Subject: Breaker attachment for our skid steer loaders

We hire out compact skid steer loaders, and our customers keep asking for a hydraulic breaker to take up concrete slabs, kerbs and rock. We'd like one design that fits the whole fleet, 400 a year.

The loaders have ISO 24410 quick-attach frames. On our present attachments the pocket is 1,130 mm wide and 420 mm high, with a 45 degree upper lip, a lower ledge falling 30 degrees below level, and latch pins 790 mm apart. Please check this against the standard. The hoses are half-inch, for 3/4-16 UNF 37 degree ends. The auxiliary circuits give 50 to 90 L/min. The weakest machine reaches 120 bar, the strongest relieves at 170 bar, and the oil gets to 80 C.

We need at least 400 blows a minute on every machine, hot oil included, and 800 J a blow. The breaker may weigh 470 kg and be 1.95 m long, to suit the loaders and our delivery racks.

Operators push with up to 15 kN, often 15 degrees off square, and go on hammering after the slab gives way. That mustn't wreck it. It lives in dust, rain and rubble. One man must be able to change a worn point on site with hand tools.

Our own fabrication and machine shop will build it. There is no money for casting patterns or forging dies, and one fitter assembles each unit alone with a hoist. The works cost should stay under 5,000 euros.

The designer's answer:

**What the loader gives and what the ground takes**

Thrust is 15 kN along the tool. At 15 degrees off square the side force is 15 x sin 15 = 3.9 kN, so I design for 4 kN at the point. An 800 J blow at 400 a minute is 5.3 kW, and 50 L/min at 120 bar is 10 kW. There is power enough, but little to waste on leaks and throttling.

**Storing the blow in gas**

Oil alone could drive the piston. At 120 bar, 800 J takes 67 cm3 of oil, and the blow lasts about 18 ms: that is over 220 L/min, so the breaker would need an accumulator. The cost aim speaks against one.

Instead, oil lifts the piston against nitrogen, and the gas does most of the blow. The piston has a 75 mm nose, 84 mm lands and a 73 mm tail. Its front shoulder has 1,124 mm2 and its rear shoulder 1,356 mm2. Only the difference, 232 mm2, draws new oil during the blow: 17 cm3 over 75 mm, or about 60 L/min. The pump can nearly keep up.

The gas chamber holds 2.0 L, at 21 bar with the piston fully forward. At the top of a 75 mm stroke it reaches about 30 bar, or 12.4 kN on the tail. The weakest loader lifts with 1,124 mm2 x 12 MPa = 13.5 kN. That margin is thin, so I don't charge higher. Charged to 21 bar at 20 C, though, the gas would push a fifth harder at 80 C, with 15 kN, and the piston would stall. So the charge is 17.2 bar at 20 C, which becomes 21 bar at 80 C. That leaves 1.1 kN for the piston's weight of 0.2 kN, return pressure and seal friction. Even without friction, 0.9 kN on the rear shoulder allows under 7 bar of return pressure. The buyer has to tell us what the loaders have, and the lift has to be tested on the weakest loader with hot oil.

With the same peak, a chamber of 1.2 L would push with 9.7 kN on average and give 730 J, too little on most machines. The larger one takes 90 mm more length and 17 kg, and its push falls less: 10.8 kN x 75 mm = 810 J at 80 C. A further 60 mm would add only about 25 J.

Surplus oil at 140 bar gives 240 J. After losses I expect 810 to 880 J with the gas at 80 C, to be tested.

**A valve that stays where it is thrown**

A valve in line behind the piston would add its 208 mm and bring the breaker to about 2.07 m, over the limit. It therefore lies above the piston, in the cylinder block.

Supply oil always pushes on the valve's 30 mm rear end. Near the top of the stroke the piston uncovers a pilot groove, and oil on the valve's 35 mm front end throws it back 13 mm. Trapped pilot oil would leak away in mid-blow, so after 1.5 mm a groove on the valve feeds supply oil through its core to the large end. Just before impact, the piston's waist joins the pilot groove to return, and the valve goes forward again. No spring is needed.

The blow pushes over 10 L/s through the passages to the rear chamber, so the galleries there are 25 mm in bore.

**Hammering on nothing**

The tool pin lets the tool fall 30 mm. The piston can follow only 25 mm, so it doesn't reach the tool. After 4 mm its front shoulder enters a tapered chamber and squeezes oil through a narrowing gap. Over the 21 mm left, the mean braking force is 880 J / 21 mm = 42 kN, nearly three times the thrust, and this sizes the seats between body and brackets.

**The tool and its guides**

The 75 mm tool matches the piston's nose, so the blow passes with little rebound. The 22 kg piston lands at up to 8.9 m/s, which, with the wave thrown back by the shank, puts about 280 MPa into the tool's 60 mm neck and 345 MPa into its 54 mm end face. The neck's root has a 6 mm radius. The side force bends the shank at the front face with 4 kN x 424 mm, or 41 MPa.

Two greased, hardened bushes guide the tool and can be replaced. The tool pin stands in a recess of the shank, under a cross pin. Both are driven out with hammer and drift.

**Three blocks on four long bolts**

One block over a metre long would need very deep bores, and all of it would have to be hardened for the piston's sake. I split the body into front head, cylinder and back head, 1,137 mm in all, on four M30 bolts 800 mm long. At 1,200 N m each pulls about 1,200 / (0.2 x 0.03) = 200 kN. Oil and gas push the back head off with at most about 113 kN in total, against 800 kN.

**Holding the body without a box**

A closed box needs top and bottom plates: 2 x 1,061 x 216 x 12 mm of steel, or 43 kg. That is more than the spare mass, and it would hide the fittings. Two 12 mm side plates do the job.

Pads 25 mm thick, welded inside them, key 6 mm deep into the heads. The front pads fit with 0.3 mm at each end and take the thrust; the rear ones have 1 mm, so they don't fight the front pair. The braking force presses on 2 x 6 x 165 mm2, or 21 MPa.

Six M30 side bolts clamp the plates. Their heads sit in hexagon bosses, so the fitter needs one spanner.

The coupler bolts on with ten M20 bolts. Its 87 mm stand-off lets an 82.5 mm bolt, head included, go in from behind.

**What the shop makes, and how**

At 400 a year, with no patterns or dies, the frame is laser-cut S355, bent and MIG welded. The shapes stay flat, with bends of 10 mm inside radius in the 12 mm plate.

The heads are milled from plain forged blocks of 42CrMo4. The cylinder, piston, valve, sleeve and bushes are of 16MnCr5, carburised and ground where they run. The cylinder's passages are straight drillings, mostly closed by screw plugs. Piston and bore are ground to h5 and H5, because the lands seal by clearance alone, 0.05 to 0.08 mm.

Seals, O-rings, screw plugs, hose adapters, charging valve, air check valve, grease nipple, spring pins and the frame's fasteners are bought to standard seats.

**One fitter, in this order**

1. Weld and paint the coupler and both brackets.
2. Plug the cylinder, fit the nose seals, and slide in piston, seal retainer, valve with sleeve, and valve plug from the rear.
3. Press and pin the bushes in the front head, and run the through bolts home.
4. Thread cylinder and back head over the bolts and tighten the nuts crosswise. Screw in charging valve and hose adapters.
5. Close the brackets on the body with the side bolts, and bolt on the coupler. Tighten the flange bolts first, then the side nuts.
6. Fit tool, tool pin and cross pin. Charge with nitrogen last.

**Check against the brief**

- Mass: met, 437 kg against 470.
- Length: met, 1,860 mm, or 1,890 mm with the tool dropped, against 1,950.
- Pocket and latches: built to the sizes given; still to be checked against ISO 24410.
- Hose ends: met, 3/4-16 UNF.
- Oil at 170 bar: the screw plugs are rated for 400 bar and the hose adapters for 315; the cylinder's walls are to be tested.
- Blow rate: a blow takes about 0.12 L with oil at 50 C, so 50 L/min gives about 415 a minute. At 80 C leakage raises this to an estimated 0.13 to 0.14 L, and the smallest machine falls to about 360 to 385, or about 260 with every fit at its widest. Missed with hot oil. Piston and bore must be ground as pairs, closer than 0.05 mm, to keep a blow within 50 / 400 = 0.125 L. How close they can run without seizing has to be worked out and tested, and it adds grinding cost.
- Blow energy: missed until the gas is hot, and not certain even then. With the gas at 80 C I estimate 810 J on the smallest machine, too near 800 to count untested, and 880 J at full flow. At 50 C it is 740 and 810 J, and at 20 C 670 and 740 J, or less while the oil is thick. More gas pressure would stall the weakest loader. A still larger chamber doesn't cure the cold start: at 20 C the peak is 10.2 kN, which even if held over 75 mm gives 765 J, and on the smaller machines losses take about what the oil adds. There the miss stays open. Lands of more than 84 mm diameter would lift against more gas but draw more oil, so lands, charge and fits have to be worked out together before release.
- Thrust and side force: not shown. The shank's 41 MPa leaves out the blow's stress and the notch of the pin recess, so fatigue there and at the neck has to be worked out; brackets, joints and welds to be tested.
- Hammering on nothing: not shown. The brake's oil holds 42 kN and the gas's 9 kN on 1,124 mm2, about 450 bar on average. Its peak, and the cylinder wall for it, have to be calculated; then to be tested.
- Dust, rain and hot oil: wiper, grease and sealed plugs are provided; to be tested.
- Changing the point: two driven pins, hand tools only; to be tried by one man.
- Assembly by one fitter: provided for by the side bolts' captive heads and the order above; to be tried.
- Cost: not costed; a costing against the 5,000 euros is due before release. Leaving out the accumulator, the open bracket and flat plate work serve it.

Weak spots: the charging valve stands 88 mm from the mount flange and needs a short or angled adapter. With the piston fully forward, the gas seal's lip is only 1 mm ahead of the tail's chamfer; the length tolerances have to be added up, and the tail lengthened if they use up that 1 mm. A nickel steel would give the piston a tougher core, but I keep one case-hardening grade for the whole unit.

Still to be drawn in, and needed before release:

- paired piston and bore
- land diameter and gas charge that give 800 J from a cold start

design.py (build123d, millimetres) builds the pieces and their assembly, and ends with product, the parts list, where each made piece names the folder of its shop programs. Its other words: bodies: what moves as one, the first standing still; joins: how the copies of a body hold; joints: a tree, each at 0 in the pose drawn; after: joints that move first; holds_by: the pair that keeps a setting, or hand, or load; loose: taken away before the rest moves; stops: copies that meet at the end of a range; order: each copy with the way it comes from, and how far; show: about six seconds of the product at work; stands: false if it is held, hung or bolted down; mounted: what a wall, door or bench holds; part_of: the larger machine; carries: the load of its use; yearly: how many are made in a year; spec: the ratings, loads, sizes and flows of such a product; tolerances: datums, sizes and fits that matter, by piece. Part 1 of 2:

FILE: design.py
"""Hydraulic breaker for a skid steer loader. The tool points to -x; stations count from the front head's face.

Supply oil always lifts the piston by its front shoulder, against nitrogen in the back head. Near the top the shoulder
uncovers the pilot groove, the valve shifts and holds itself, and oil on the larger rear shoulder joins the gas for the blow.
Just before it lands, the piston's waist vents the pilot groove and the valve returns. A blow takes 0.12 L with oil at
50 C: on 49 to 91 L/min it strikes 400 to 750 times a minute. With the gas at 80 C a blow has 810 to 880 J. The nitrogen
is charged to 17.2 bar at 20 C, with the tool out.
"""
from collections import namedtuple
from math import cos, radians, sin, sqrt, tan

from build123d import *


# ---- Power unit: three blocks on four through bolts
BODY_W, BODY_H = 154, 165
FRONT_L, CYL_L, BACK_L = 446, 430, 261
CYL_X, BACK_X, BODY_END = FRONT_L, FRONT_L + CYL_L, FRONT_L + CYL_L + BACK_L
CYL_H, HUMP_Z, HUMP_FOOT, HUMP_START = 172, 117, 39, 70
LUG_W, LUG_Z, LUG_L = 54, 106, 8  # a lug on the back head backs the whole valve plug
LUG_FOOT = LUG_L + LUG_Z - BODY_H / 2
SPIGOT_D, SPIGOT_L = 100, 6
TIE_Y, TIE_Z, TIE_HOLE, TIE_L, TIE_THREAD = 49, 55, 31, 800, 64
TIE_SPOTS = [(y, z) for y in (-TIE_Y, TIE_Y) for z in (-TIE_Z, TIE_Z)]
TIE_NUT_D, TIE_NUT_L, TIE_NUT_THREAD, TIE_KEY, TIE_KEY_L, TIE_WASHER_T = 46, 57, 33, 27, 18, 4
TIE_SINK_D, TIE_SINK = 47, TIE_NUT_L + TIE_WASHER_T  # the nuts lie flush in the back head
TIE_X = BODY_END - TIE_KEY_L - 3 - TIE_L
TIE_WAIST_D, TIE_WAIST_L, TIE_TAPER = 25, 190, 10  # waists under the threads' root take the stretch of each blow
DOG_D, DOG_L, TIE_DRIVE, TIE_DRIVE_DRILLED = 22, 16, 14, 18  # a hexagon key runs each bolt home on its dog point
M30, M30_PITCH = 30, 3.5
POINT, CARBIDE_POINT = tan(radians(31)), tan(radians(20))  # slopes of 118 and 140 degree drill points
TIE_SEAT = FRONT_L - TIE_X
TIE_FREE, TIE_TAPPED, TIE_DRILLED = TIE_SEAT - TIE_THREAD, TIE_SEAT - DOG_L + 4, TIE_SEAT - (M30 - M30_PITCH - DOG_D) / 2 * POINT
G12, G12_PITCH, G12_CORE, G12_STUD, G12_TAPPED = 20.955, 1.814, 19, 14, 17  # G1/2 port and stud, ISO 1179
# Plugs to ISO 9974-4 seal under their heads, on spot faces to ISO 9974-1
Plug = namedtuple("Plug", "d pitch length tapped head_d head_h key")
PLUG, GALLERY_PLUG = Plug(18, 1.5, 12, 14.5, 24, 5, 8), Plug(27, 2, 16, 19, 32, 6.5, 12)
SPOT_PLAY, SPOT_DEPTH = 1, 1

# ---- Tool, bushes and pins
TOOL_D, TOOL_PLAY, TOOL_L, TOOL_OUT, TOOL_TRAVEL = 75, 0.3, 710, 424, 30
TIP_W, POINT_L = 15, 150
STRIKE_X = TOOL_L - TOOL_OUT
HEAD_D, COLLAR_X = 60, 215  # striking end and its shoulder
COLLAR_R, THROAT_D = 6, 64  # every blow passes the shoulder's root, so it is rounded; the ring bush's throat clears it
OUTER_D, OUTER_L = 106, 100  # the outer bush, flush with the head's face
RING_D, RING_X, RING_END, CHAMBER_D, BUSH_GRIP = 100, 144, 250, 80, 0.09
PIN_D, PIN_X, PIN_Y = 38, 124, 41.5
PIN_PLAY, PIN_FLOOR, PIN_L, DRIFT_D = 0.3, -60, 115.5, 20
RECESS_R, RECESS_ANGLE = 21, 40  # the pin meets the recess's end this far down its curve, clear of the rim
STOP_PIN_D, STOP_PIN_L, STOP_X, STOP_Z = 16, 120, 104, 64
BUSH_PIN_Y, OUTER_PIN_X, RING_PIN_X = -51.5, 47, 146
PIN_GROOVE_W, PIN_GROOVE_R = 16.6, 4  # the pins' grooves run all round, so that the bushes go in at any angle
PIN_GROOVE_D = -2 * BUSH_PIN_Y - PIN_GROOVE_W
GREASE_X, GREASE_SINK_D, GREASE_SINK, NIPPLE_D, GREASE_D = 190, 27, 10, 10, 9
# Grease goes round and through the ring bush, along channels to the tool pin, and on to two rings in the outer bush
GREASE_BELT_W, GREASE_BELT_D, GREASE_HOLE_D, OUTER_RINGS_X = 10, 94, 6, (22, 72)
GREASE_RING_W, GREASE_RING_FLOOR, GREASE_RING_D, CHANNEL_D, CHANNEL_DEPTH = 10, 3, 78, 20, 1
CHANNEL_Y = TOOL_D / 2 + CHANNEL_DEPTH - CHANNEL_D / 2
VENT_X = 347

# ---- Piston and its bore; stations from the cylinder's front face
NOSE_D, LAND_D, WAIST_D, TAIL_D, RUN_PLAY = 75, 84, 77, 73, 0.05
STROKE, OVERRUN, SHOULDER_X, PILOT_LIFT = 75, 25, 132, 70  # front shoulder at the blow, and its way from there to the pilot groove
LAND_1, WAIST_L, LAND_2, ROOT_R, SHOULDER_R = 87, 48, 28, 2, 1
# Balancing grooves even out the pressure round the lands, and catch dirt
BALANCE_R, BALANCE_PITCH, NOSE_BALANCE_X = 1, 12, (93, 100)
BRAKE_X, BRAKE_MOUTH, BRAKE_TAPER = SHOULDER_X - OVERRUN, SHOULDER_X - 4, 0.4  # the gap narrows as an idle blow enters
CHAMBER_X, REAR_D, SEAT_X, SEAT_D = 322, 90, 384, 100  # rear oil chamber and the retainer's seat
DRAIN_X, SUPPLY_X, PILOT_X, RETURN_X, REAR_X, GROOVE_W, GROOVE_D = 79, 142, 215, 253, 338, 18, 95  # drillings into the bore
VENT_LAP = 3  # the waist still opens this far into the return groove at the end of an idle blow
PILOT_EDGE, RETURN_EDGE = SHOULDER_X + PILOT_LIFT, BRAKE_X + LAND_1 + WAIST_L - VENT_LAP
OIL_GROOVES = [(BRAKE_MOUTH, 2 * (SUPPLY_X - BRAKE_MOUTH)),
               *[(edge, x + GROOVE_W / 2 - edge) for edge, x in ((PILOT_EDGE, PILOT_X), (RETURN_EDGE, RETURN_X))]]
SEAL_D, SEAL_W, SEAL_GROOVE, U_SEAL_X = 85, 6, 7, (18, 34)  # for 75 x 85 x 6 seals
WIPER_X, WIPER_GROOVE, WIPER_ROOM = 2, 6.3, 81
# The drain groove leads leakage to return, so that the rod seals don't run under supply pressure
NOSE_GROOVES = [(WIPER_X, WIPER_GROOVE), *[(x, SEAL_GROOVE) for x in U_SEAL_X], (DRAIN_X - GROOVE_W / 2, GROOVE_W)]
NOSE_L = CYL_X + SHOULDER_X - STRIKE_X  # the piston stands at the blow, its nose on the tool
PISTON_L = BACK_X + OVERRUN - STRIKE_X
LIFT_MAX = SEAT_X - (SHOULDER_X + LAND_1 + WAIST_L + LAND_2)

# ---- Seal retainer and gas chamber
GAS_D, GAS_L, GAS_PORT_Z, GAS_PORT_L, GAS_WAY_D, GAS_WAY_ANGLE, GAS_WAY_L = 92, 246, 62, 20, 5, 20, 50
GAS_WIDE_D, GAS_WIDE_X, GAS_WIDE_L = 106, 16, 174  # widens the chamber to 2.0 L
SEAT_PLAY, RETAINER_PLAY = 0.08, 0.04
NIP = 0.04  # the retainer is ground to stand so proud of its seat; the back head then clamps it with about 200 kN
RETAINER_L, RETAINER_SPIGOT, RETAINER_BORE = CYL_L - SEAT_X + NIP, 12, 73.3
STEP_X, STEP_D, STEP_W = (5, 25), 88.1, 6.3  # groove section of ISO 7425-2
GAS_SEAL_X, GAS_SEAL_D = 35, 83
CORD, O_DEPTH, O_WIDTH, RETAINER_O_X = 3, 2.4, 4, (35, 50)  # O-rings of 90 Shore, squeezed by a fifth
# Oil that passes the first step seal, or the retainer's clamped face, drains to return before it reaches the gas
LEAK_X, LEAK_W, LEAK_INNER_D, LEAK_OUTER_D, LEAK_HOLE_D = 18, 6, 79, 96, 4
LEAK_WAY_D, LEAK_WAY_L, LEAK_WAY_TURN, LEAK_WAY_LEAN = 5, 52, 23, 25

# ---- Control valve and drillings; stations from the cylinder's front face
PORT_X, PORT_Y = 267, 44  # supply on the far side, return on the near side
JIC_D, JIC_L, JIC_BORE, ADAPTER_H = 19, 16.7, 10, 11  # 3/4-16 UNF hose end, ISO 8434-2, without its cone
CAP_WALL, CAP_GRIP = 1, 14
WAY_D, GALLERY_D = PLUG.d - PLUG.pitch, GALLERY_PLUG.d - GALLERY_PLUG.pitch
WAY_Z, FEED_X = 90, 380
VALVE_Z, VALVE_X, VALVE_BORE, VALVE_STROKE = 80, 202, 48, 13
SLEEVE_PLAY, VALVE_PLAY, END_PLAY = 0.03, 0.03, 0.5  # supply oil keeps the sleeve on the bore's floor, and the plug on the back head
SPOOL_D, SPOOL_HEAD_D, SPOOL_NECK_D, STOP_D, STEM_D, WINDOW_D, BLEED_D = 30, 35, 16, 14, 18, 18, 6
SPOOL_NOSE, SPOOL_HEAD_END, SPOOL_L, SUPPLY_OPENING, RETURN_OPENING = 12, 40, 183, 7, 7
# Once the valve has moved by HOLD_LAP, a groove feeds supply oil through its core to its large end, and holds it back for the blow
HOLD_LAP, HOLD_W, HOLD_FLOOR, HOLD_R, HOLD_D = 1.5, 2.5, 27.5, 0.5, 2
HOLD_WAYS = [(8.5, 0, 100), (6.5, 100, 177)]  # the core's two steps, as (diameter, from, to) behind the nose
VALVE_BALANCE_R, VALVE_BALANCE_X = 0.5, (20, 26, 32, 52, 58, 64, 172, 178)
FRONT_CUSHION, REAR_CUSHION = 1, 1.5  # at each stop the valve covers all but this of a bleed, and so slows down
VALVE_PLUG_L, VALVE_PLUG_O_X, RIM_D, RELIEF_D = 20, 7, 42, 37
# An M8 screw draws the valve plug, and then the valve, whose head brings the sleeve with it
PULLER_D, PULLER_PITCH, PULLER_TAPPED, PULLER_DRILLED = 8, 1.25, 10, 14
VALVE_ROOM = CYL_L - VALVE_X - VALVE_PLUG_L
SLEEVE_L, VALVE_L = VALVE_ROOM - END_PLAY, VALVE_ROOM - VALVE_STROKE
# Sleeve and valve seat in the bore's cone, which is ground to depth from the rear face; it is CONE_D wide at VALVE_X
CONE_D, VALVE_MOUTH = 37, VALVE_BORE + 3
VALVE_DEPTH = CYL_L - VALVE_X - (VALVE_BORE - CONE_D) / 2 * POINT
WINDOWS = [x - VALVE_X for x in (PORT_X, REAR_X, FEED_X)]  # return, rear chamber, supply
NECK_FROM = WINDOWS[0] + WINDOW_D / 2 - RETURN_OPENING
NECK_TO = WINDOWS[2] - WINDOW_D / 2 + SUPPLY_OPENING - VALVE_STROKE
HOLD_X = WINDOWS[2] - WINDOW_D / 2 - HOLD_LAP - HOLD_W / 2
SLEEVE_STEP = WINDOWS[0] - 4
SLEEVE_RELIEFS = [(-ROOT_R, 26, RIM_D), (44, 78, RIM_D), (118, 152, RELIEF_D), (164, 199, RELIEF_D)]
SLEEVE_O_X, O_ROOT_R = 201.5, 0.5  # its O-ring closes the valve's rear cushion against the end play
# Pilot oil bleeds to the valve's large end, supply oil to its small end.
BLEEDS = (SPOOL_NOSE - FRONT_CUSHION + BLEED_D / 2, SPOOL_L + VALVE_STROKE + REAR_CUSHION - BLEED_D / 2)

# ---- Brackets
PLATE_T, FLANGE_T, PAD_T = 12, 20, 25
BEND_R = 10
INNER_Y = 96
OUTER_Y, RECESS_Y = INNER_Y + PLATE_T, INNER_Y - PAD_T
SIDE_X, FLANGE_X = 168, 1229
SIDE_Z, SIDE_TOP, SIDE_R = 152, 177, 30
RISE_X, RISE_ANGLE, BLEND_R = 546, 30, 10
HOSE_SLOT_L, HOSE_SLOT_W, HOSE_SLOT_Z = 140, 40, 130
LIP_X, LIP_L, LIP_REACH = 217, 210, 34
BOLT_X, BOLT_Z, BOLT_HOLE = (243, 386, 1017.5), 104, 32
SIDE_BOLTS = [(x, z) for x in BOLT_X for z in (BOLT_Z, -BOLT_Z)]
PAD_H, PAD_CHAMFER, PAD_X, FRONT_PAD_L, REAR_PAD_L, KEY_PLAY = 264, 10, 218, 198, 50, 0.3
PAD_HOLE_D, PAD_HOLE_X, PAD_HOLE_Z = 20, 343, 82
FRONT_RECESS = (PAD_X - KEY_PLAY, FRONT_PAD_L + 2 * KEY_PLAY)
REAR_RECESS = (BOLT_X[2] - REAR_PAD_L / 2 - BACK_X - 1, REAR_PAD_L + 2)
BOSS_D, M30_AF, BOSS_PLAY = 68, 46, 1
FLANGE_W, FLANGE_H, FLANGE_R, FLANGE_Z, FLANGE_GAP, FLANGE_HOLE = 400, 370, 20, 15, 55, 22
ARC_R, ARC_Y = 175, 64
COLUMN_Y, COLUMN_H, TOP_BOLT_Y = 178, 310, 50
HALF_BOLTS = [(COLUMN_Y, COLUMN_H * (i / 3 - 0.5)) for i in range(4)] + [(TOP_BOLT_Y, COLUMN_H / 2)]
FLANGE_BOLTS = [(side * y, z) for side in (-1, 1) for y, z in HALF_BOLTS]

# ---- Coupler: lip, ledge and latch windows take the loader's ISO 24410 frame
COUPLER_W, COUPLER_TOP = 1160, 210
POCKET_W, POCKET_H = 1130, 420
STAND_OFF = 87
MOUNT_BACK = FLANGE_X + 2 * FLANGE_T
COUPLER_X = MOUNT_BACK + STAND_OFF
LEDGE_ANGLE, LEDGE_L = 60, 73
HEEL = COUPLER_TOP - POCKET_H
COUPLER_FOOT = HEEL + BEND_R * tan(radians(LEDGE_ANGLE / 2))
LATCH_Y, LATCH_W, LATCH_L, MIDDLE_W, CUT_R = 395, 196, 40, 396, 6
LEDGE_CUTS = [(-LATCH_Y, LATCH_W, LATCH_L), (0, MIDDLE_W, LEDGE_L + CUT_R), (LATCH_Y, LATCH_W, LATCH_L)]
HOOK_T, HOOK_W, HOOK_ANGLE = 8, 60, 45
HOOK_LAP = 8  # the lip runs on over the plate's edge, and the 45 degree groove under it is welded full: a throat of 8
STRIP_T, STRIP_W, STRIP_FLAT = 10, 50, 6
WEB_Y, WEB_FRONT_H, WEB_BACK_H = 100, 330, 2 * (COUPLER_TOP - FLANGE_Z)
GUSSET_Z, GUSSET_END, GUSSET_TIP, GUSSET_R = 95, 423, 30, 15
LEDGE_SIN, LEDGE_COS = sin(radians(LEDGE_ANGLE)), cos(radians(LEDGE_ANGLE))
AXIS_Z = -COUPLER_FOOT + (BEND_R + PLATE_T) * LEDGE_SIN + LEDGE_L * LEDGE_COS

# ---- Turned outlines, as (station, diameter)
SHANK_D, PIN = TOOL_D - TOOL_PLAY, PIN_D - PIN_PLAY
RECESS_X = PIN_X - (RECESS_R - PIN / 2) * cos(radians(RECESS_ANGLE)) + TOOL_TRAVEL / 2
RECESS_AXIS = PIN_Y + (RECESS_R - PIN / 2) * sin(radians(RECESS_ANGLE))
TOOL = [(-TOOL_OUT, SHANK_D), (COLLAR_X + TOOL_PLAY / 2, SHANK_D), (COLLAR_X + (TOOL_D - HEAD_D) / 2, HEAD_D),
        (STRIKE_X - 3, HEAD_D), (STRIKE_X, HEAD_D - 6)]
NOSE, LAND, TAIL = NOSE_D - RUN_PLAY, LAND_D - RUN_PLAY, TAIL_D - RUN_PLAY
WAIST_X, LANDS_END = NOSE_L + LAND_1, NOSE_L + LAND_1 + WAIST_L + LAND_2
PISTON = [(0, NOSE - 4), (6, NOSE), (NOSE_L, NOSE), (NOSE_L, LAND - 2), (NOSE_L + 1, LAND), (LANDS_END, LAND),
          (LANDS_END, TAIL), (PISTON_L - 4, TAIL), (PISTON_L, TAIL - 3)]
LAND_LEAD = 1  # leads the rear land back into its bore
BALANCE_X = [start + length / 2 + (i - (count - 1) / 2) * BALANCE_PITCH
             for start, length, count in ((NOSE_L, LAND_1, 6), (LANDS_END - LAND_2, LAND_2, 2)) for i in range(count)]
CYL_BORE = [(-SPIGOT_L, WIPER_ROOM), (WIPER_X + 1, WIPER_ROOM), (WIPER_X + 1, NOSE_D), (BRAKE_X - 1.5, NOSE_D), (BRAKE_X, NOSE_D + 3),
            (BRAKE_X, LAND_D), (CHAMBER_X - 3, LAND_D), (CHAMBER_X, REAR_D), (SEAT_X, REAR_D), (SEAT_X, SEAT_D - 1.5),
            (SEAT_X + 0.75, SEAT_D), (CYL_L - 3, SEAT_D), (CYL_L, SEAT_D + 2)]
SPIGOT = [(-SPIGOT_L, SPIGOT_D - SEAT_PLAY), (-0.75, SPIGOT_D - SEAT_PLAY), (0, SPIGOT_D - SEAT_PLAY + 1.5)]
BRAKE = [(BRAKE_X, LAND_D), (BRAKE_MOUTH, LAND_D + BRAKE_TAPER)]
FRONT_BORE = [(0, OUTER_D), (OUTER_L, OUTER_D), (OUTER_L, RING_D), (RING_END, RING_D), (RING_END, CHAMBER_D),
              (FRONT_L - SPIGOT_L - 1, CHAMBER_D), (FRONT_L - SPIGOT_L - 1, SPIGOT_D), (FRONT_L - 1, SPIGOT_D), (FRONT_L, SPIGOT_D + 2)]
GAS_BORE = [(0, GAS_D + 2), (3, GAS_D), (GAS_L, GAS_D)]
RING_L, CONE_X = RING_END - RING_X, COLLAR_X - RING_X
OUTER_BUSH = [(0, OUTER_D + BUSH_GRIP), (OUTER_L - 4, OUTER_D + BUSH_GRIP), (OUTER_L, OUTER_D - 2)]
OUTER_BUSH_BORE = [(0, TOOL_D + 1), (0.5, TOOL_D), (OUTER_L - 0.5, TOOL_D), (OUTER_L, TOOL_D + 1)]
RING_BUSH = [(0, RING_D + BUSH_GRIP), (RING_L - 4, RING_D + BUSH_GRIP), (RING_L, RING_D - 2)]
RING_BUSH_BORE = [(0, TOOL_D + 2), (1, TOOL_D), (CONE_X, TOOL_D), (CONE_X + (TOOL_D - THROAT_D) / 2, THROAT_D), (RING_L, THROAT_D)]
RETAINER_END = RETAINER_L + RETAINER_SPIGOT
RETAINER = [(0, SEAT_D - 2), (1, SEAT_D - RETAINER_PLAY), (RETAINER_L, SEAT_D - RETAINER_PLAY), (RETAINER_L, GAS_D - SEAT_PLAY),
            (RETAINER_END - 1, GAS_D - SEAT_PLAY), (RETAINER_END, GAS_D - 2)]
RETAINER_HOLE = [(0, RETAINER_BORE + 3), (1.5, RETAINER_BORE), (RETAINER_END, RETAINER_BORE)]
RETAINER_GROOVES = [*[(x, STEP_W, STEP_D) for x in STEP_X], (LEAK_X - LEAK_W / 2, LEAK_W, LEAK_INNER_D), (GAS_SEAL_X, SEAL_GROOVE, GAS_SEAL_D)]
RETAINER_BELTS = [(LEAK_X - LEAK_W / 2, LEAK_W, LEAK_OUTER_D), *[(x, O_WIDTH, d - 2 * O_DEPTH) for x, d in zip(RETAINER_O_X, (SEAT_D, GAS_D))]]
SPOOL, SPOOL_HEAD = SPOOL_D - VALVE_PLAY, SPOOL_HEAD_D - VALVE_PLAY
VALVE = [*[((d - CONE_D) / 2 * POINT, d) for d in (STOP_D / 2, STOP_D)], (SPOOL_NOSE, STOP_D), (SPOOL_NOSE, SPOOL_HEAD),
         (SPOOL_HEAD_END, SPOOL_HEAD), (SPOOL_HEAD_END, SPOOL), (SPOOL_L, SPOOL), (SPOOL_L, STEM_D), (VALVE_L - 0.5, STEM_D), (VALVE_L, STEM_D - 1)]
VALVE_BALANCE = [(x, SPOOL_HEAD if x < SPOOL_HEAD_END else SPOOL) for x in VALVE_BALANCE_X]
SLEEVE_D = VALVE_BORE - SLEEVE_PLAY
SLEEVE = [(0, CONE_D), ((SLEEVE_D - CONE_D) / 2 * POINT, SLEEVE_D), (SLEEVE_L, SLEEVE_D)]
SLEEVE_BORE = [(0, SPOOL_HEAD_D), (SLEEVE_STEP, SPOOL_HEAD_D), (SLEEVE_STEP, SPOOL_D), (SLEEVE_L, SPOOL_D)]
VALVE_PLUG = [(0, VALVE_BORE - 2), (1, VALVE_BORE - SEAT_PLAY), (VALVE_PLUG_L, VALVE_BORE - SEAT_PLAY)]
TOOL_PIN = [(0, PIN - 2), (1, PIN), (PIN_L - 1, PIN), (PIN_L, PIN - 2)]
TIE_WAISTS = [[(x, M30), (x + TIE_TAPER, TIE_WAIST_D), (x + TIE_WAIST_L - TIE_TAPER, TIE_WAIST_D), (x + TIE_WAIST_L, M30)]
              for x in (TIE_THREAD, TIE_L - TIE_THREAD - TIE_WAIST_L)]

TIE_BOLT = [(0, DOG_D), (DOG_L, DOG_D), (DOG_L + 4, M30), *TIE_WAISTS[0], *TIE_WAISTS[1], (TIE_L - 2.5, M30), (TIE_L, M30 - 5)]
TIE_NUT = [(0, TIE_NUT_D - 1), (0.5, TIE_NUT_D), (TIE_NUT_L - 0.5, TIE_NUT_D), (TIE_NUT_L, TIE_NUT_D - 1)]

CUT = Mode.SUBTRACT
FOOTED = (Align.CENTER, Align.CENTER, Align.MIN)
X, Y, Z = Vector(1, 0, 0), Vector(0, 1, 0), Vector(0, 0, 1)


def turn(outline, mode=Mode.ADD):
    """Revolves an outline about the x axis."""
    corners = [(outline[0][0], 0), *[(x, d / 2) for x, d in outline], (outline[-1][0], 0)]
    revolve(Face(Wire.make_polygon(corners)), Axis.X, mode=mode)


def rod(d, length, start, way=X, mode=Mode.ADD):
    with Locations(Plane(start, z_dir=way)):
        Cylinder(d / 2, length, align=FOOTED, mode=mode)

def hole(d, depth, start, way=X, point=0):
    rod(d, depth, start, way, CUT)
    if point:
        with Locations(Plane(Vector(start) + way * depth, z_dir=way)):
            Cone(d / 2, 0, d / 2 * point, align=FOOTED, mode=CUT)


def groove(x, width, floor_d, root_r=0):
    """Cuts a groove into the outside of a piece that lies along x."""
    with BuildSketch() as section:
        with Locations((x, floor_d / 2)):
            Rectangle(width, floor_d, align=Align.MIN)
        if root_r:
            fillet(section.vertices().group_by(Axis.Y)[0], root_r)
    revolve(section.sketch, Axis.X, mode=CUT)


def balancing_groove(x, d, r):
    with Locations(Plane.YZ.offset(x)):
        Torus(d / 2, r, mode=CUT)


def socket(af, depth, x):
    """Cuts a hexagon socket into the end that lies at x."""
    with BuildSketch(Plane.YZ.offset(x)) as section:
        RegularPolygon(af / 2, 6, major_radius=False)
    extrude(section.sketch, -depth, mode=CUT)


def puller_thread(x):
    hole(PULLER_D, PULLER_TAPPED, (x, 0, 0), -X)
    hole(PULLER_D - PULLER_PITCH, PULLER_DRILLED, (x, 0, 0), -X, POINT)


def circles_at(piece, x):
    """The round edges at a station, from the root outward."""
    return piece.edges().filter_by(GeomType.CIRCLE).filter_by_position(Axis.X, x - 0.1, x + 0.1).sort_by(SortBy.RADIUS)


def recesses(x, length):
    """Cuts the seats of the pads into both sides of a head."""
    with Locations(*[(x + length / 2, side * (RECESS_Y + PAD_T / 2), 0) for side in (-1, 1)]):
        Box(length, PAD_T, BODY_H, mode=CUT)


def make_front_head():
    top = BODY_H / 2
    with BuildPart() as head:
        Box(FRONT_L, BODY_W, BODY_H, align=(Align.MIN, Align.CENTER, Align.CENTER))
        recesses(*FRONT_RECESS)
        turn(FRONT_BORE, CUT)
        hole(PIN_D, top - PIN_FLOOR, (PIN_X, PIN_Y, top), -Z)
        hole(DRIFT_D, BODY_H, (PIN_X, PIN_Y, top), -Z)
        hole(STOP_PIN_D, BODY_W, (STOP_X, -BODY_W / 2, STOP_Z), Y)
        for x in (OUTER_PIN_X, RING_PIN_X):
            hole(STOP_PIN_D, BODY_H, (x, BUSH_PIN_Y, top), -Z)
        hole(GREASE_SINK_D, GREASE_SINK, (GREASE_X, 0, top), -Z)
        hole(NIPPLE_D, 2 * GREASE_SINK, (GREASE_X, 0, top), -Z)
        hole(GREASE_D, top, (GREASE_X, 0, top), -Z)
        hole(PLUG.d, PLUG.tapped, (VENT_X, 0, top), -Z)
        hole(WAY_D, top, (VENT_X, 0, top), -Z)
        for y, z in TIE_SPOTS:
            for d, depth in ((TIE_HOLE, TIE_FREE), (M30, TIE_TAPPED), (M30 - M30_PITCH, TIE_DRILLED)):
                hole(d, depth, (FRONT_L, y, z), -X, 0 if d == M30 else POINT)
    return head.part


def riser(x, to_z, sink=PLUG.head_h):
    """A drilling from below, through the bore, as (the plug's seat, way, depth, how far the seat is sunk)."""
    return (x, 0, sink - CYL_H / 2), Z, CYL_H / 2 + to_z - sink, sink


def crossing(x, side, past_middle, sink=PLUG.head_h):
    """A drilling from one side, through that side's gallery."""
    return (x, side * (BODY_W / 2 - sink), WAY_Z), -Y * side, BODY_W / 2 + past_middle - sink, sink


# Ways carry pilot, return and drain oil. Galleries are wider: the blow sends 10 L/s through them to the rear chamber.
SUNK = GALLERY_PLUG.head_h + 1  # clear of the rubble
WAYS = [riser(DRAIN_X, WAY_Z + 4), riser(PILOT_X, VALVE_Z - 10), riser(RETURN_X, VALVE_Z - 10),
        crossing(DRAIN_X, -1, 4), crossing(PORT_X, -1, -5)]
GALLERIES = [riser(SUPPLY_X, WAY_Z + 6, SUNK), riser(REAR_X, VALVE_Z - 10, SUNK), crossing(SUPPLY_X, 1, 6, SPOT_DEPTH), crossing(FEED_X, 1, -3, SPOT_DEPTH),
             *[((CYL_L, y, WAY_Z), -X, CYL_L - end, 0) for y, end in ((PORT_Y, SUPPLY_X - 10), (-PORT_Y, DRAIN_X + 3))]]
# The retainer's drain is drilled out of its seat, between valve and through bolt, to the return gallery.
LEAK_WAY = Z.rotate(Axis.Y, -LEAK_WAY_LEAN).rotate(Axis.X, LEAK_WAY_TURN)
LEAK_WAY_START = Vector(SEAT_X + LEAK_X, 0, SEAT_D / 2).rotate(Axis.X, LEAK_WAY_TURN) - LEAK_WAY * 3


def make_cylinder():
    with BuildPart() as cylinder:
        with BuildSketch(Plane.XZ):
            Polygon((0, -CYL_H / 2), (CYL_L, -CYL_H / 2), (CYL_L, HUMP_Z), (HUMP_START, HUMP_Z), (HUMP_FOOT, CYL_H / 2), (0, CYL_H / 2), align=None)
        extrude(amount=BODY_W / 2, both=True)
        turn(SPIGOT)
        turn(CYL_BORE, CUT)
        turn(BRAKE, CUT)
        for d, grooves in ((SEAL_D, NOSE_GROOVES), (GROOVE_D, OIL_GROOVES)):
            for x, width in grooves:
                hole(d, width, (x, 0, 0))
        for x in NOSE_BALANCE_X:
            hole(NOSE_D + 2 * BALANCE_R, 2 * BALANCE_R, (x, 0, 0))
        for y, z in TIE_SPOTS:
            hole(TIE_HOLE, CYL_L, (0, y, z))
        hole(VALVE_BORE, VALVE_DEPTH, (CYL_L, 0, VALVE_Z), -X, POINT)
        hole(VALVE_MOUTH, 1, (CYL_L + 1, 0, VALVE_Z), -X, point=1)  # leads the O-rings in
        for plug, drillings in ((PLUG, WAYS), (GALLERY_PLUG, GALLERIES)):
            for seat, way, depth, _ in drillings:
                hole(plug.d - plug.pitch, depth, seat, way, POINT if way == -X else CARBIDE_POINT)
                hole(plug.d, plug.tapped, seat, way)
                hole(plug.head_d + SPOT_PLAY, plug.length, seat, -way)
        hole(LEAK_WAY_D, LEAK_WAY_L, LEAK_WAY_START, LEAK_WAY)
        for y in (PORT_Y, -PORT_Y):  # supply, return
            hole(G12, G12_TAPPED, (PORT_X, y, HUMP_Z), -Z)
            hole(G12_CORE, HUMP_Z - WAY_Z, (PORT_X, y, HUMP_Z), -Z)
    return cylinder.part


GAS_WAY_START = Vector(BACK_L - GAS_PORT_L + 2, 0, GAS_PORT_Z - 3)
GAS_WAY = -X.rotate(Axis.Y, -GAS_WAY_ANGLE)


def make_back_head():
    with BuildPart() as head:
        Box(BACK_L, BODY_W, BODY_H, align=(Align.MIN, Align.CENTER, Align.CENTER))
        with BuildSketch(Plane.XZ):
            Polygon((0, BODY_H / 2), (LUG_FOOT, BODY_H / 2), (LUG_L, LUG_Z), (0, LUG_Z), align=None)
        extrude(amount=LUG_W / 2, both=True)
        for y in (PORT_Y, -PORT_Y):  # clears the heads of the two rear plugs
            hole(GALLERY_PLUG.head_d + SPOT_PLAY, SUNK, (0, y, WAY_Z))
        recesses(*REAR_RECESS)
        turn(GAS_BORE, CUT)
        hole(GAS_WIDE_D, GAS_WIDE_L, (GAS_WIDE_X, 0, 0))
        for y, z in TIE_SPOTS:
            hole(TIE_HOLE, BACK_L, (0, y, z))
            hole(TIE_SINK_D, TIE_SINK, (BACK_L, y, z), -X)
        hole(G12, G12_TAPPED, (BACK_L, 0, GAS_PORT_Z), -X)
        hole(G12_CORE, GAS_PORT_L, (BACK_L, 0, GAS_PORT_Z), -X)
        hole(GAS_WAY_D, GAS_WAY_L, GAS_WAY_START, GAS_WAY)
    return head.part


def make_tool():
    """A moil point; the tool pin stands in the recess of its shank."""
    with BuildPart() as tool:
        turn(TOOL)
        fillet(circles_at(tool, TOOL[2][0]), COLLAR_R)
        for angle in (0, 90, 180, 270):
            with BuildSketch(Plane.XY.rotated((angle, 0, 0))):
                Polygon((-TOOL_OUT, TIP_W / 2), (-TOOL_OUT + POINT_L, TOOL_D / 2), (-TOOL_OUT, TOOL_D / 2), align=None)
            extrude(amount=TOOL_D / 2, both=True, mode=CUT)
        with BuildSketch():
            with Locations((RECESS_X, RECESS_AXIS)):
                SlotCenterToCenter(TOOL_TRAVEL, 2 * RECESS_R)
        extrude(amount=TOOL_D / 2, both=True, mode=CUT)
    return tool.part


def make_tool_pin():
    with BuildPart() as pin:
        turn(TOOL_PIN)
    return pin.part


def make_through_bolt():
    with BuildPart() as bolt:
        turn(TIE_BOLT)
        hole(TIE_DRIVE + 0.2, TIE_DRIVE_DRILLED, (TIE_L, 0, 0), -X, CARBIDE_POINT)
        socket(TIE_DRIVE, TIE_DRIVE, TIE_L)
    return bolt.part


def make_through_nut():
    """A round nut with a hexagon socket, sunk in the back head."""
    with BuildPart() as nut:
        turn(TIE_NUT)
        hole(M30, TIE_NUT_L - TIE_KEY_L, (0, 0, 0))
        hole(M30 + 3, TIE_NUT_L - TIE_KEY_L - TIE_NUT_THREAD, (TIE_NUT_THREAD, 0, 0))
        socket(TIE_KEY, TIE_KEY_L, TIE_NUT_L)
    return nut.part


def make_through_washer():
    with BuildPart() as washer:
        rod(TIE_NUT_D, TIE_WASHER_T, (0, 0, 0))
        hole(TIE_HOLE, TIE_WASHER_T, (0, 0, 0))
    return washer.part


def grease_ring(x):
    """The outline of a ring groove in a bush's bore."""
    return [(x - GREASE_RING_W / 2, TOOL_D), (x - GREASE_RING_FLOOR / 2, GREASE_RING_D), (x + GREASE_RING_FLOOR / 2, GREASE_RING_D), (x + GREASE_RING_W / 2, TOOL_D)]


def grease_channels(start, end):
    for y in (-CHANNEL_Y, CHANNEL_Y):
        hole(CHANNEL_D, end - start, (start, y, 0))


def make_outer_bush():
    with BuildPart() as bush:
        turn(OUTER_BUSH)
        turn(OUTER_BUSH_BORE, CUT)
        groove(OUTER_PIN_X - PIN_GROOVE_W / 2, PIN_GROOVE_W, PIN_GROOVE_D, PIN_GROOVE_R)
        for x in OUTER_RINGS_X:
            turn(grease_ring(x), CUT)
        grease_channels(OUTER_RINGS_X[0], OUTER_L)
    return bush.part


def make_ring_bush():
    feed = GREASE_X - RING_X
    with BuildPart() as bush:
        turn(RING_BUSH)
        turn(RING_BUSH_BORE, CUT)
        groove(RING_PIN_X - RING_X - PIN_GROOVE_W / 2, PIN_GROOVE_W, PIN_GROOVE_D, PIN_GROOVE_R)
        groove(feed - GREASE_BELT_W / 2, GREASE_BELT_W, GREASE_BELT_D, ROOT_R)
        hole(GREASE_HOLE_D, RING_D, (feed, 0, -RING_D / 2), Z)
        turn(grease_ring(feed), CUT)
        grease_channels(0, feed)
    return bush.part


def make_piston():
    with BuildPart() as piston:
        turn(PISTON)
        fillet([circles_at(piston, x)[0] for x in (NOSE_L, LANDS_END)], SHOULDER_R)
        groove(WAIST_X, WAIST_L, WAIST_D, ROOT_R)
        chamfer(circles_at(piston, WAIST_X + WAIST_L)[-1], LAND_LEAD)
        for x in BALANCE_X:
            balancing_groove(x, LAND, BALANCE_R)
    return piston.part


def make_seal_retainer():
    with BuildPart() as retainer:
        turn(RETAINER)
        turn(RETAINER_HOLE, CUT)
        for x, width, d in RETAINER_GROOVES:
            hole(d, width, (x, 0, 0))
        for x, width, d in RETAINER_BELTS:
            groove(x, width, d)
        hole(LEAK_HOLE_D, SEAT_D, (LEAK_X, 0, -SEAT_D / 2), Z)
    return retainer.part


def make_valve():
    """Its neck joins the rear chamber to return when it lies forward, and to supply when it lies back."""
    with BuildPart() as valve:
        turn(VALVE)
        fillet([circles_at(valve, x)[0] for x in (SPOOL_NOSE, SPOOL_HEAD_END, SPOOL_L)], SHOULDER_R)
        groove(NECK_FROM, NECK_TO - NECK_FROM, SPOOL_NECK_D, ROOT_R)
        for x, d in VALVE_BALANCE:
            balancing_groove(x, d, VALVE_BALANCE_R)
        groove(HOLD_X - HOLD_W / 2, HOLD_W, HOLD_FLOOR, HOLD_R)
        for d, _, depth in HOLD_WAYS:
            hole(d, depth, (VALVE[0][0], 0, 0), X, POINT)
        hole(HOLD_D, SPOOL_D, (HOLD_X, 0, -SPOOL_D / 2), Z)
        puller_thread(VALVE_L)
    return valve.part


def make_valve_sleeve():
    with BuildPart() as sleeve:
        turn(SLEEVE)
        turn(SLEEVE_BORE, CUT)
        for start, end, d in SLEEVE_RELIEFS:
            groove(start, end - start, d, ROOT_R)
        groove(SLEEVE_O_X, O_WIDTH, VALVE_BORE - 2 * O_DEPTH, O_ROOT_R)
        for x in WINDOWS:
            for way in (Y, Z):
                hole(WINDOW_D, VALVE_BORE, X * x - way * VALVE_BORE / 2, way)
        for x in BLEEDS:
            hole(BLEED_D, VALVE_BORE, (x, 0, -VALVE_BORE / 2), Z)
    return sleeve.part

def make_valve_plug():
    with BuildPart() as plug:
        turn(VALVE_PLUG)
        groove(VALVE_PLUG_O_X, O_WIDTH, VALVE_BORE - 2 * O_DEPTH)
        puller_thread(VALVE_PLUG_L)
    return plug.part

def side_plate_face():
    """A side plate without its lips: x as the stations, y up."""
    rise_end = RISE_X + (SIDE_TOP - SIDE_Z) / tan(radians(RISE_ANGLE))
    with BuildSketch() as face:
        Polygon((SIDE_X, -SIDE_Z), (FLANGE_X, -SIDE_Z), (FLANGE_X, SIDE_TOP), (rise_end, SIDE_TOP), (RISE_X, SIDE_Z), (SIDE_X, SIDE_Z), align=None)
        fillet(face.vertices().filter_by_position(Axis.X, RISE_X, rise_end + 1), BLEND_R)
        fillet(face.vertices().group_by(Axis.X)[0], SIDE_R)
        with Locations((CYL_X + PORT_X, HOSE_SLOT_Z)):
            SlotOverall(HOSE_SLOT_L, HOSE_SLOT_W, mode=CUT)
        with Locations(*SIDE_BOLTS):
            Circle(BOLT_HOLE / 2, mode=CUT)
    return face.sketch


def make_far_side_plate():
    """Lies on its outer face, with the lips turned up."""
    outer_r = BEND_R + PLATE_T
    with BuildPart() as lip:
        with BuildSketch(Plane.YZ.offset(LIP_X - BLEND_R)):
            with Locations((SIDE_Z, outer_r)):
                Circle(outer_r)
                Circle(BEND_R, mode=CUT)
                Rectangle(outer_r, outer_r, align=(Align.MIN, Align.MAX), mode=Mode.INTERSECT)
            with Locations((SIDE_Z + BEND_R, outer_r)):
                Rectangle(PLATE_T, LIP_REACH - outer_r, align=Align.MIN)
        extrude(amount=LIP_L + 2 * BLEND_R)
        with BuildSketch():
            with Locations(*[(x, SIDE_Z + outer_r) for x in (LIP_X - BLEND_R, LIP_X + LIP_L + BLEND_R)]):
                SlotOverall(2 * outer_r, 2 * BLEND_R, rotation=90)
        extrude(amount=LIP_REACH, mode=CUT)
        fillet(lip.edges().filter_by(Axis.Y).group_by(Axis.Z)[-1], BLEND_R)
    with BuildPart() as plate:
        extrude(side_plate_face(), PLATE_T, Z)
        add([lip.part, lip.part.mirror(Plane.XZ)])
    return plate.part


def make_near_side_plate():
    return make_far_side_plate().mirror(Plane.XZ)


def make_pad(length, holes):
    """Welded inside a side plate; its ends key into a recess of the body."""
    with BuildPart() as pad:
        with BuildSketch() as face:
            Rectangle(length, PAD_H)
            chamfer(face.vertices(), PAD_CHAMFER)
            for d, spots in holes:
                with Locations(*spots):
                    Circle(d / 2, mode=CUT)
        extrude(amount=PAD_T)
    return pad.part


PAD_MID = PAD_X + FRONT_PAD_L / 2
FRONT_PAD_HOLES = [(BOLT_HOLE, [(x - PAD_MID, z) for x, z in SIDE_BOLTS[:4]]),
                   (PAD_HOLE_D, [(PAD_HOLE_X - PAD_MID, z) for z in (PAD_HOLE_Z, -PAD_HOLE_Z)])]
REAR_PAD_HOLES = [(BOLT_HOLE, [(0, BOLT_Z), (0, -BOLT_Z)])]


def make_front_pad():
    return make_pad(FRONT_PAD_L, FRONT_PAD_HOLES)


def make_rear_pad():
    return make_pad(REAR_PAD_L, REAR_PAD_HOLES)


def make_bolt_boss():
    """Keeps the head of a side bolt from turning."""
    with BuildPart() as boss:
        with BuildSketch():
            Circle(BOSS_D / 2)
            RegularPolygon((M30_AF + BOSS_PLAY) / 2, 6, major_radius=False, mode=CUT)
        extrude(amount=PLATE_T)
    return boss.part


def make_mount_flange():
    with BuildPart() as flange:
        with BuildSketch():
            RectangleRounded(FLANGE_W, FLANGE_H, FLANGE_R)
            with Locations(*FLANGE_BOLTS):
                Circle(FLANGE_HOLE / 2, mode=CUT)
        extrude(amount=FLANGE_T)
    return flange.part


def make_half_flange():
    with BuildPart() as flange:
        with BuildSketch():
            RectangleRounded(FLANGE_W, FLANGE_H, FLANGE_R)
            with Locations((FLANGE_GAP / 2, 0)):
                Rectangle(FLANGE_W, FLANGE_H, align=(Align.MAX, Align.CENTER), mode=CUT)
            with Locations((ARC_Y - ARC_R, 0)):
                Circle(ARC_R, mode=CUT)
            with Locations(*HALF_BOLTS):
                Circle(FLANGE_HOLE / 2, mode=CUT)
        extrude(amount=FLANGE_T)
    return flange.part


def make_coupler_plate():
    """Stands upright, its front face at x = 0."""
    outer_r = BEND_R + PLATE_T
    knee = Vector(outer_r * (1 - LEDGE_COS), 0, COUPLER_FOOT - outer_r * LEDGE_SIN)
    ledge = Plane(knee, x_dir=(LEDGE_SIN, 0, -LEDGE_COS), z_dir=(LEDGE_COS, 0, LEDGE_SIN))
    with BuildPart() as plate:
        with Locations((0, 0, COUPLER_FOOT)):
            Box(PLATE_T, COUPLER_W, COUPLER_TOP - COUPLER_FOOT, align=(Align.MIN, Align.CENTER, Align.MIN))
        revolve(plate.faces().sort_by(Axis.Z)[0], Axis((outer_r, 0, COUPLER_FOOT), -Y), LEDGE_ANGLE)
        with BuildSketch(ledge) as face:
            Rectangle(LEDGE_L, COUPLER_W, align=(Align.MIN, Align.CENTER))
            fillet(face.vertices().group_by(Axis.X)[-1], CUT_R)
        extrude(amount=PLATE_T)
        for y, width, reach in LEDGE_CUTS:
            with BuildSketch(Plane.YZ):
                with Locations((y, COUPLER_FOOT + CUT_R)):
                    RectangleRounded(width, 2 * outer_r, CUT_R, align=(Align.CENTER, Align.MAX))
            extrude(amount=outer_r, mode=CUT)
            with BuildSketch(ledge):
                with Locations((-CUT_R, y)):
                    RectangleRounded(reach + CUT_R, width, CUT_R, align=(Align.MIN, Align.CENTER))
            extrude(amount=PLATE_T, mode=CUT)
    return plate.part


def make_top_lip():
    with BuildPart() as lip:
        with Locations((-HOOK_LAP, 0, 0)):
            Box(HOOK_LAP + HOOK_W, POCKET_W, HOOK_T, align=(Align.MIN, Align.CENTER, Align.MIN))
    return lip.part


def make_edge_strip():
    slope = tan(radians(HOOK_ANGLE))
    apex = COUPLER_TOP + HOOK_T / cos(radians(HOOK_ANGLE))
    top = apex - STRIP_FLAT * slope
    with BuildPart() as strip:
        with BuildSketch() as face:
            Polygon((0, HEEL), (STRIP_W, HEEL - STRIP_W * LEDGE_COS / LEDGE_SIN), (STRIP_W, apex - STRIP_W * slope), (STRIP_FLAT, top), (0, top), align=None)
            fillet(face.vertices().group_by(Axis.X)[-1].sort_by(Axis.Y)[-1], BLEND_R)
            fillet(face.vertices().group_by(Axis.X)[0].sort_by(Axis.Y)[0], BEND_R + 5)
            fillet(face.vertices().group_by(Axis.X)[0].sort_by(Axis.Y)[-1], STRIP_FLAT / 2)
        extrude(amount=STRIP_T)
    return strip.part


def make_web():
    with BuildPart() as web:
        with BuildSketch():
            Polygon((0, -WEB_FRONT_H / 2), (STAND_OFF, -WEB_BACK_H / 2), (STAND_OFF, WEB_BACK_H / 2), (0, WEB_FRONT_H / 2), align=None)
        extrude(amount=PLATE_T)
    return web.part


def make_gusset():
    root = WEB_Y + PLATE_T / 2
    with BuildPart() as gusset:
        with BuildSketch() as face:
            Polygon((0, root), (STAND_OFF, root), (STAND_OFF, GUSSET_END), (STAND_OFF - GUSSET_TIP, GUSSET_END), (0, FLANGE_W / 2), align=None)
            fillet(face.vertices().group_by(Axis.Y)[-1].sort_by(Axis.X)[0], GUSSET_R)
        extrude(amount=PLATE_T / 2, both=True)
    return gusset.part


# ---- Bought parts, along z from the face that bears
def hexagon(af, height, z=0):
    """A hexagon with turned-off corners."""
    corner = af / sqrt(3)
    drop = (corner - af / 2) * tan(radians(30))
    with BuildPart() as prism:
        with BuildSketch(Plane.XZ):
            Polygon((0, z), (af / 2, z), (corner + 0.1, z + drop), (corner + 0.1, z + height - drop), (af / 2, z + height), (0, z + height), align=None)
        revolve(axis=Axis.Z)
        with BuildSketch(Plane.XY.offset(z)):
            RegularPolygon(corner, 6)
        extrude(amount=height, mode=Mode.INTERSECT)
    return prism.part


def make_fitting(af, height, stud=None, crown=None, bore=None):
    """A hexagon with a stud below it and a round crown above it, each as (diameter, length)."""
    with BuildPart() as fitting:
        add(hexagon(af, height))
        if stud:
            rod(*stud, (0, 0, 0), -Z)
        if crown:
            rod(*crown, (0, 0, height), Z)
        if bore:
            Cylinder(bore / 2, 4 * af, mode=CUT)
    return fitting.part


def make_washer(bore, d, thickness):
    with BuildPart() as washer:
        Cylinder(d / 2, thickness, align=FOOTED)
        Hole(bore / 2)
    return washer.part


def make_spring_pin():
    """A coiled pin as it sits in its hole; free, it is 0.4 to 0.9 larger."""
    with BuildPart() as pin:
        Cylinder(STOP_PIN_D / 2, STOP_PIN_L, align=FOOTED)
        chamfer(pin.edges().filter_by(GeomType.CIRCLE), STOP_PIN_D / 10)
        Hole(STOP_PIN_D / 4)
    return pin.part


def make_plug(size):
    with BuildPart() as plug:
        rod(size.d, size.length, (0, 0, 0), -Z)
        rod(size.head_d, size.head_h, (0, 0, 0), Z)
        with BuildSketch(Plane.XY.offset(size.head_h)):
            RegularPolygon(size.key / 2, 6, major_radius=False)
        extrude(amount=-size.key, mode=CUT)
    return plug.part


def make_dust_cap():
    with BuildPart() as cap:
        rod(JIC_D + 2 * CAP_WALL, CAP_GRIP + CAP_WALL, (0, 0, CAP_WALL), -Z)
        hole(JIC_D, CAP_GRIP, (0, 0, 0), -Z)
    return cap.part


def make_o_ring(bore):
    with BuildPart() as ring:
        Torus((bore + CORD) / 2, CORD / 2)
    return ring.part


def make_seal(rod_d, groove_d, hollow=0, nose=0):
    """A rod seal in its free state, with its lips toward +z. A U-seal has a hollow, a wiper a nose."""
    inner, outer, bite = rod_d / 2, groove_d / 2, (groove_d - rod_d) / 25
    with BuildPart() as seal:
        with BuildSketch(Plane.XZ):
            Polygon((inner + 0.1, 0), (outer, 0), (outer + bite, SEAL_W), (outer - 1.2, SEAL_W), ((inner + outer) / 2, SEAL_W - hollow),
                    (inner + 1.2, SEAL_W + nose), (inner - bite, SEAL_W + nose), align=None)
        revolve(axis=Axis.Z)
    return seal.part


def at(x, y=0, z=0, way=Z, across=None):
    """A place measured from the tool's axis; the piece's z points along way, its x along across."""
    return Plane((x, y, z + AXIS_Z), x_dir=across or (Z if abs(way.X) > 0.5 else X), z_dir=way).location


if __name__ == "__main__":
    strip, web, gusset, half_flange, boss = make_edge_strip(), make_web(), make_gusset(), make_half_flange(), make_bolt_boss()
    front_pad, rear_pad = make_front_pad(), make_rear_pad()
    tie_bolt, tie_nut, tie_washer = make_through_bolt(), make_through_nut(), make_through_washer()
    flange_bolt, flange_nut, flange_washer = make_fitting(30, 12.5, (20, 70)), make_fitting(30, 14, crown=(29, 8), bore=20), make_washer(21, 37, 3)
    side_bolt, side_nut, side_washer = make_fitting(M30_AF, 18.7, (M30, 250)), make_fitting(M30_AF, 24, bore=M30), make_washer(31, 56, 4)
    adapter, cap = make_fitting(30, ADAPTER_H, (G12, G12_STUD), (JIC_D, JIC_L), JIC_BORE), make_dust_cap()
    stop_pin, plug, gallery_plug = make_spring_pin(), make_plug(PLUG), make_plug(GALLERY_PLUG)
    u_seal, step_seal, valve_o_ring = make_seal(NOSE_D, SEAL_D, hollow=3), make_seal(TAIL_D, STEP_D), make_o_ring(43)
    retainer_x, plug_x, pocket_x = CYL_X + SEAT_X, BACK_X - VALVE_PLUG_L, COUPLER_X + PLATE_T
    hook_way = Z.rotate(Axis.Y, HOOK_ANGLE)
    assembly = Compound(children=[
        at(COUPLER_X) * make_coupler_plate(),  # Coupler plate-1
        at(pocket_x, 0, COUPLER_TOP, hook_way, Y.cross(hook_way)) * make_top_lip(),  # Top lip-1
        *[at(pocket_x, y, 0, -Y) * strip for y in (-POCKET_W / 2, POCKET_W / 2 + STRIP_T)],  # Edge strip
        *[at(MOUNT_BACK, y + PLATE_T / 2, FLANGE_Z, -Y) * web for y in (-WEB_Y, WEB_Y)],  # Web
        *[at(MOUNT_BACK, 0, FLANGE_Z + z, way) * gusset for way in (-Z, Z) for z in (-GUSSET_Z, GUSSET_Z)],  # Gusset
        at(FLANGE_X + FLANGE_T, 0, FLANGE_Z, X, Y) * make_mount_flange(),  # Mount flange-1
        at(FLANGE_X + FLANGE_T, 0, FLANGE_Z, -X, -Y) * half_flange,  # Half flange-1
        at(FLANGE_X, 0, FLANGE_Z, X, Y) * half_flange,  # Half flange-2
        at(0, -OUTER_Y, 0, Y) * make_near_side_plate(),  # Near side plate-1
        at(0, OUTER_Y, 0, -Y) * make_far_side_plate(),  # Far side plate-1
        *[at(PAD_MID, y, 0, -Y) * front_pad for y in (-RECESS_Y, INNER_Y)],  # Front pad
        *[at(BOLT_X[2], y, 0, -Y) * rear_pad for y in (-RECESS_Y, INNER_Y)],  # Rear pad
        *[at(x, -OUTER_Y, z, -Y) * boss for x, z in SIDE_BOLTS],  # Bolt boss
        *[at(x, -OUTER_Y, z, -Y) * side_bolt for x, z in SIDE_BOLTS],  # Side bolt
        *[at(x, OUTER_Y, z, Y) * side_washer for x, z in SIDE_BOLTS],  # Side washer
        *[at(x, OUTER_Y + 4, z, Y) * side_nut for x, z in SIDE_BOLTS],  # Side nut
        *[at(MOUNT_BACK, y, FLANGE_Z + z, X) * flange_bolt for y, z in FLANGE_BOLTS],  # Flange bolt
        *[at(FLANGE_X, y, FLANGE_Z + z, -X) * flange_washer for y, z in FLANGE_BOLTS],  # Flange washer
        *[at(FLANGE_X - 3, y, FLANGE_Z + z, -X) * flange_nut for y, z in FLANGE_BOLTS],  # Flange nut
        at(0) * make_front_head(),  # Front head-1
        at(CYL_X) * make_cylinder(),  # Cylinder-1
        at(BACK_X) * make_back_head(),  # Back head-1
        *[at(TIE_X, y, z) * tie_bolt for y, z in TIE_SPOTS],  # Through bolt
        *[at(BODY_END - TIE_SINK, y, z) * tie_washer for y, z in TIE_SPOTS],  # Through washer
        *[at(BODY_END - TIE_NUT_L, y, z) * tie_nut for y, z in TIE_SPOTS],  # Through nut
        at(0) * make_outer_bush(),  # Outer bush-1
        at(RING_X) * make_ring_bush(),  # Ring bush-1
        *[at(x, BUSH_PIN_Y, -STOP_PIN_L / 2) * stop_pin for x in (OUTER_PIN_X, RING_PIN_X)],  # Stop pin
        at(STOP_X, -STOP_PIN_L / 2, STOP_Z, Y) * stop_pin,  # Stop pin-3
        at(PIN_X, PIN_Y, PIN_FLOOR, X) * make_tool_pin(),  # Tool pin-1
        at(0) * make_tool(),  # Tool-1
        at(STRIKE_X) * make_piston(),  # Piston-1
        at(CYL_X + WIPER_X + WIPER_GROOVE, way=-X) * make_seal(NOSE_D, SEAL_D, nose=2),  # Wiper-1
        *[at(CYL_X + x, way=X) * u_seal for x in U_SEAL_X],  # Rod seal
        at(retainer_x) * make_seal_retainer(),  # Seal retainer-1
        *[at(retainer_x + x + STEP_W, way=-X) * step_seal for x in STEP_X],  # Step seal
        at(retainer_x + GAS_SEAL_X, way=X) * make_seal(TAIL_D, GAS_SEAL_D, hollow=3),  # Gas seal-1
        at(retainer_x + RETAINER_O_X[0] + O_WIDTH / 2, way=X) * make_o_ring(95),  # Oil O-ring-1
        at(retainer_x + RETAINER_O_X[1] + O_WIDTH / 2, way=X) * make_o_ring(87),  # Gas O-ring-1
        at(CYL_X + VALVE_X, 0, VALVE_Z) * make_valve_sleeve(),  # Valve sleeve-1
        at(CYL_X + VALVE_X, 0, VALVE_Z) * make_valve(),  # Valve-1
        at(plug_x, 0, VALVE_Z) * make_valve_plug(),  # Valve plug-1
        *[at(x + O_WIDTH / 2, 0, VALVE_Z, X) * valve_o_ring for x in (plug_x + VALVE_PLUG_O_X, CYL_X + VALVE_X + SLEEVE_O_X)],  # Valve O-ring
        *[at(CYL_X + x, y, z, -way) * plug for (x, y, z), way, *_ in WAYS],  # Plug
        *[at(CYL_X + x, y, z, -way) * gallery_plug for (x, y, z), way, *_ in GALLERIES],  # Gallery plug
        *[at(CYL_X + PORT_X, y, HUMP_Z, Z, Y) * adapter for y in (PORT_Y, -PORT_Y)],  # Adapter
        *[at(CYL_X + PORT_X, y, HUMP_Z + ADAPTER_H + JIC_L) * cap for y in (PORT_Y, -PORT_Y)],  # Dust cap
        at(BODY_END, 0, GAS_PORT_Z, X, Y) * make_fitting(41, 18, (G12, G12_STUD), (38, 6)),  # Charging valve-1
